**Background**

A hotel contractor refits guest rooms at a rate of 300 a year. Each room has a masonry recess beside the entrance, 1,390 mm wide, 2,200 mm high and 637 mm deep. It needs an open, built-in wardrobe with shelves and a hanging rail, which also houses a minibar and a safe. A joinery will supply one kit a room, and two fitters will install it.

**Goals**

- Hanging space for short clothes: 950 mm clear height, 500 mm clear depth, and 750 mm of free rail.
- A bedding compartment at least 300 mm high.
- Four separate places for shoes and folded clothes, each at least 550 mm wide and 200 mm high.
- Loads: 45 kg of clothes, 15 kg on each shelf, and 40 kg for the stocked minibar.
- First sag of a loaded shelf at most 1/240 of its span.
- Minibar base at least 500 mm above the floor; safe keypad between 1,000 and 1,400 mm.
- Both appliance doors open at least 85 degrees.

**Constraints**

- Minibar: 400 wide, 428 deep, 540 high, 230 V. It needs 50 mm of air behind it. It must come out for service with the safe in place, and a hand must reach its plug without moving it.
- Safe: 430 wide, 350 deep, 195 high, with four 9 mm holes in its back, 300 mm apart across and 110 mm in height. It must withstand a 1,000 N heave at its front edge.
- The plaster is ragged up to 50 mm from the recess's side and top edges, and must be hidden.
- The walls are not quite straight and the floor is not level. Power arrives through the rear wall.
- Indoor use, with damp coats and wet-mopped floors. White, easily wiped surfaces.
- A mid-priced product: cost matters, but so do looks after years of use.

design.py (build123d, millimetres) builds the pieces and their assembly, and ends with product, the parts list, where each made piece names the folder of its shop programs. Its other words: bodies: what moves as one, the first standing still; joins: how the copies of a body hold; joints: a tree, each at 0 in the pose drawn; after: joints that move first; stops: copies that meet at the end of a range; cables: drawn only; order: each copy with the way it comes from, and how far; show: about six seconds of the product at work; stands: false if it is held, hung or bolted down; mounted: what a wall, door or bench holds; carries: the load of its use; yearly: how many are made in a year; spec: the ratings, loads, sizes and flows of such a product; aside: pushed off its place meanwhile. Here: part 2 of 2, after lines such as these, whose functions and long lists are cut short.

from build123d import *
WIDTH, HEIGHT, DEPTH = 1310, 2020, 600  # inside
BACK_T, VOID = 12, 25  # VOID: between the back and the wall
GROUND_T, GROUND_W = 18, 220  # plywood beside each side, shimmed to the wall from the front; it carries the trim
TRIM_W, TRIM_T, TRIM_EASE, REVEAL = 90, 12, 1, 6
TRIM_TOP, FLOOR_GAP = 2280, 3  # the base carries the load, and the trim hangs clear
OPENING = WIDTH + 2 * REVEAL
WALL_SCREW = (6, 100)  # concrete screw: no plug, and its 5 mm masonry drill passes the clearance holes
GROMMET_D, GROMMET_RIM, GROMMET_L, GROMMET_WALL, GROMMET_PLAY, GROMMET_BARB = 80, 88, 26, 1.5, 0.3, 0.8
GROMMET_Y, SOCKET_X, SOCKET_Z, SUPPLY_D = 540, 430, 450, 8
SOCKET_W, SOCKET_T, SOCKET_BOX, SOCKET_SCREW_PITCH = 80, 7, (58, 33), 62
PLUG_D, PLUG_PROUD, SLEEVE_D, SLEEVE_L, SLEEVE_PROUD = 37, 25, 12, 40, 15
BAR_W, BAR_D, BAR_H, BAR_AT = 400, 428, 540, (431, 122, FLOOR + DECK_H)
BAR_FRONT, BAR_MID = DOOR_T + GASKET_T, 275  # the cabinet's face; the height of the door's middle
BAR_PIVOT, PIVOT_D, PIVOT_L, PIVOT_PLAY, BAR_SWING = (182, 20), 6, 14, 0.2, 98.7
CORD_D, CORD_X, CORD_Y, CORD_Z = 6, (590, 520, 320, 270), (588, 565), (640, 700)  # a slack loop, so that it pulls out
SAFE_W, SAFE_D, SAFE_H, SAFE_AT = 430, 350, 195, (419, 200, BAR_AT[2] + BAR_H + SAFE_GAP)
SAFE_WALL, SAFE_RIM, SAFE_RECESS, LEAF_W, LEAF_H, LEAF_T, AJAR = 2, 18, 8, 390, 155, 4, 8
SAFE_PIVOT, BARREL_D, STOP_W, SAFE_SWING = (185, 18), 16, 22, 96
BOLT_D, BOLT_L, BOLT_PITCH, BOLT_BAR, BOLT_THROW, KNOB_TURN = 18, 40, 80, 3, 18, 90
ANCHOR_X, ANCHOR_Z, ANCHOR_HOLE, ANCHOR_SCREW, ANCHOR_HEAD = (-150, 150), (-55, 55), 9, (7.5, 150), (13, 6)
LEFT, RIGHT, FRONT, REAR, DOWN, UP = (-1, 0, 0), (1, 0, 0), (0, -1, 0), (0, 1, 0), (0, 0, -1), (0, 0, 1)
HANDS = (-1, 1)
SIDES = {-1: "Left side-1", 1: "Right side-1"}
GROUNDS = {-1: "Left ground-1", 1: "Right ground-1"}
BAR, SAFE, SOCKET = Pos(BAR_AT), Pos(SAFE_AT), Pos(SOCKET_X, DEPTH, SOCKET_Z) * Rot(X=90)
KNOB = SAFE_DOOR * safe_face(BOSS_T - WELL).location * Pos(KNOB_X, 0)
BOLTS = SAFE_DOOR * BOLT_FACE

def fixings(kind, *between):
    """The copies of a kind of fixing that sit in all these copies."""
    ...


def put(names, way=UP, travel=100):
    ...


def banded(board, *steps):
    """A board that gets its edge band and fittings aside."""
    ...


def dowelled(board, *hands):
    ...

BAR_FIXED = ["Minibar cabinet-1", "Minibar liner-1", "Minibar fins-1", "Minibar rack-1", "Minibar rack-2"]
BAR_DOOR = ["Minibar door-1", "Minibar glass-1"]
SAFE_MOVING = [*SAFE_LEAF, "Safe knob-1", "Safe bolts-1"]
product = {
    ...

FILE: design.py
    "joints": [
        # The gasket's magnet holds the minibar shut; it is inside the bought door
        {"name": "minibar", "type": "hinge", "on": "carcass", "moves": "minibar door",
         "at": (BAR * Pos(*BAR_PIVOT, BAR_MID)).position, "axis": UP, "range": [0, BAR_SWING]},
        {"name": "safe", "type": "hinge", "on": "carcass", "moves": "safe door",
         "at": (SAFE * Pos(*SAFE_PIVOT, SAFE_H / 2)).position, "axis": UP, "range": [-AJAR, SAFE_SWING - AJAR]},
        {"name": "knob", "type": "hinge", "on": "safe door", "moves": "knob",
         "at": KNOB.position, "axis": KNOB.z_axis.direction, "range": [0, KNOB_TURN], "after": {"safe": -AJAR}},
        {"name": "bolts", "type": "slide", "on": "safe door", "moves": "bolts",
         "at": BOLTS.position, "axis": BOLTS.z_axis.direction, "range": [0, BOLT_THROW], "after": {"safe": -AJAR}},
    ],
    "stops": [
        {"joint": "minibar", "at": 0, "between": ["Minibar door-1", "Minibar cabinet-1"]},
        {"joint": "minibar", "at": BAR_SWING, "between": ["Minibar door-1", "Side band-2"]},
        {"joint": "safe", "at": -AJAR, "between": ["Safe door-1", "Safe body-1"]},
        {"joint": "safe", "at": SAFE_SWING - AJAR, "between": ["Safe door-1", "Safe body-1"]},
    ],
    "cables": [
        # The minibar's earthed cord; its grip is inside that unit
        {"d": CORD_D, "finish": "black rubber", "through": [
            ["carcass", [CORD_X[0], BAR_AT[1] + BAR_D, CORD_Z[0]], REAR],
            *[["carcass", [x, CORD_Y[0], BAR_AT[2] + CORD_D / 2], LEFT] for x in CORD_X[1:3]],
            ["carcass", [CORD_X[3], CORD_Y[0], CORD_Z[0]], UP],
            ["carcass", [SOCKET_X - GROMMET_D, CORD_Y[1], CORD_Z[1]], RIGHT],
            *[["carcass", [SOCKET_X, CORD_Y[1], z], DOWN] for z in (CORD_Z[0], BAR_AT[2] - GROMMET_L)],
            ["carcass", [SOCKET_X, DEPTH - SOCKET_T - SLEEVE_PROUD, SOCKET_Z + SLEEVE_L], DOWN]]},
        # The room's three-core supply, from the wall through the void
        {"d": SUPPLY_D, "finish": "white plastic", "through": [
            ["carcass", [SOCKET_X, DEPTH + BACK_T + VOID, SOCKET_Z - 2 * SOCKET_W], FRONT],
            *[["carcass", [SOCKET_X, DEPTH + BACK_T + VOID / 2, SOCKET_Z - down], UP] for down in (SOCKET_W, SOCKET_BOX[0] / 2)]]},
    ],
    "order": [
        # The open ladder is levelled on shims in the recess, and screwed to its walls
        put([f"Bearer-{n}" for n in (1, 2, 3)]),
        put("Front base rail-1", FRONT), put(fixings("Base screw", "Front base rail-1"), FRONT),
        put("Rear base rail-1", REAR), put(fixings("Base screw", "Rear base rail-1"), REAR),
        *[put(fixings("Wall screw", f"Bearer-{2 + hand}"), (-hand, 0, 0), 2 * WALL_SCREW[1]) for hand in HANDS],
        # The box is built in the room, lying on its boards' rear edges, and is turned over for the backs
        banded("Divider-1", put(fixings("Dowel", "Divider-1", "Bottom-1"), DOWN), put(fixings("Dowel", "Divider-1", "Deck-1")),
               put(fixings("Through dowel"), RIGHT)),
        *[banded(f"Cubby shelf-{n}", *dowelled(f"Cubby shelf-{n}", hand)) for n, hand in enumerate(HANDS, 1)],
        *[banded(board, *dowelled(board, *HANDS)) for board in ("Bottom-1", "Top-1")],
        banded("Deck-1", *dowelled("Deck-1", *HANDS), put("Grommet-1")),
        banded("Top shelf-1", *dowelled("Top shelf-1", *HANDS), put("Hanger-1", DOWN), put(fixings("Fitting screw", "Top shelf-1"), DOWN)),
        banded("Left side-1", put("Rail cup-1", RIGHT), put(fixings("Fitting screw", "Left side-1"), RIGHT)),
        banded("Right side-1", put("Rail cup-2", LEFT), put(fixings("Fitting screw", "Right side-1"), LEFT)),
        {"group": "box", "steps": [
            put("@Bottom-1"), put("@Divider-1"), put(fixings("Carcass screw", "Divider-1"), DOWN),
            put("@Cubby shelf-1", LEFT), put("@Cubby shelf-2", RIGHT), put("@Deck-1"),
            put("@Left side-1", LEFT), put("@Top shelf-1", RIGHT), put("@Top-1", RIGHT), put(fixings("Carcass screw", "Left side-1"), LEFT),
            put("Rail-1", RIGHT, WIDTH), put("@Right side-1", RIGHT), put(fixings("Carcass screw", "Right side-1"), RIGHT),
            put("Middle back-1", REAR), put(["Lower back-1", "Upper back-1"], REAR), put(fixings("Back screw"), REAR),
            put(["Anchor block-1", "Anchor block-2"], FRONT, DEPTH + 50), put("Packer-1", REAR), put(fixings("Base screw", "Packer-1"), REAR)]},
        put("@box", FRONT, DEPTH + 100), put(fixings("Carcass screw", "Rear base rail-1")),
        # The grounds slide in round the box and are shimmed; the walls are drilled through the sides' and the blocks' holes
        {"group": "grounds", "steps": [put("Head ground-1"), *[put(names, (hand, 0, 0)) for hand in HANDS
                                                               for names in (GROUNDS[hand], fixings("Carcass screw", GROUNDS[hand]))]]},
        put("@grounds", FRONT, 2 * GROUND_W),
        *[put(fixings(kind, SIDES[hand]), (-hand, 0, 0), 2 * WALL_SCREW[1]) for hand in HANDS for kind in ("Wall screw", "Cap")],
        put(fixings("Cap", "Bottom-1")),
        put(["Upright-1", "Upright-2"], FRONT), put(["Header-1", "Plinth-1"], FRONT), put(fixings("Pin"), FRONT),
        put("Socket-1", FRONT, DEPTH + 50), put(fixings("Fitting screw", "Socket-1"), FRONT),
        put(BAR_FIXED + BAR_DOOR, FRONT, DEPTH), put("Plug-1", FRONT, DEPTH + 50),
        # The safe lies on a sheet on the minibar until it is screwed fast; then the sheet is drawn out
        put(["Safe body-1", *SAFE_MOVING], FRONT, DEPTH),
        *[{**put(fixings(kind), FRONT, DEPTH + ANCHOR_SCREW[1]), "aside": {name: [0, -SAFE_AT[1], SAFE_H] for name in SAFE_MOVING}}
          for kind in ("Anchor washer", "Anchor screw")],
    ],
    "show": [
        {"move": {"safe": 85}, "seconds": 1.2},
        {"move": {"safe": -AJAR}, "seconds": 1.2},
        {"move": {"knob": KNOB_TURN, "bolts": BOLT_THROW}, "seconds": 0.8},
        {"move": {"minibar": 90}, "seconds": 1.4},
        {"move": {"minibar": 0}, "seconds": 1.4},
    ],
    "carries": [{"on": ["Rail-1"], "newtons": 500}, {"on": ["Top shelf-1"], "newtons": 200}, {"on": ["Deck-1"], "newtons": 450},
                {"on": ["Cubby shelf-1"], "newtons": 200}, {"on": ["Cubby shelf-2"], "newtons": 200}],
    "stands": False,
    "mounted": fixings("Wall screw") + fixings("Anchor screw"),
    "spec": {"size": [OPENING + 2 * TRIM_W, None, TRIM_TOP]},
}
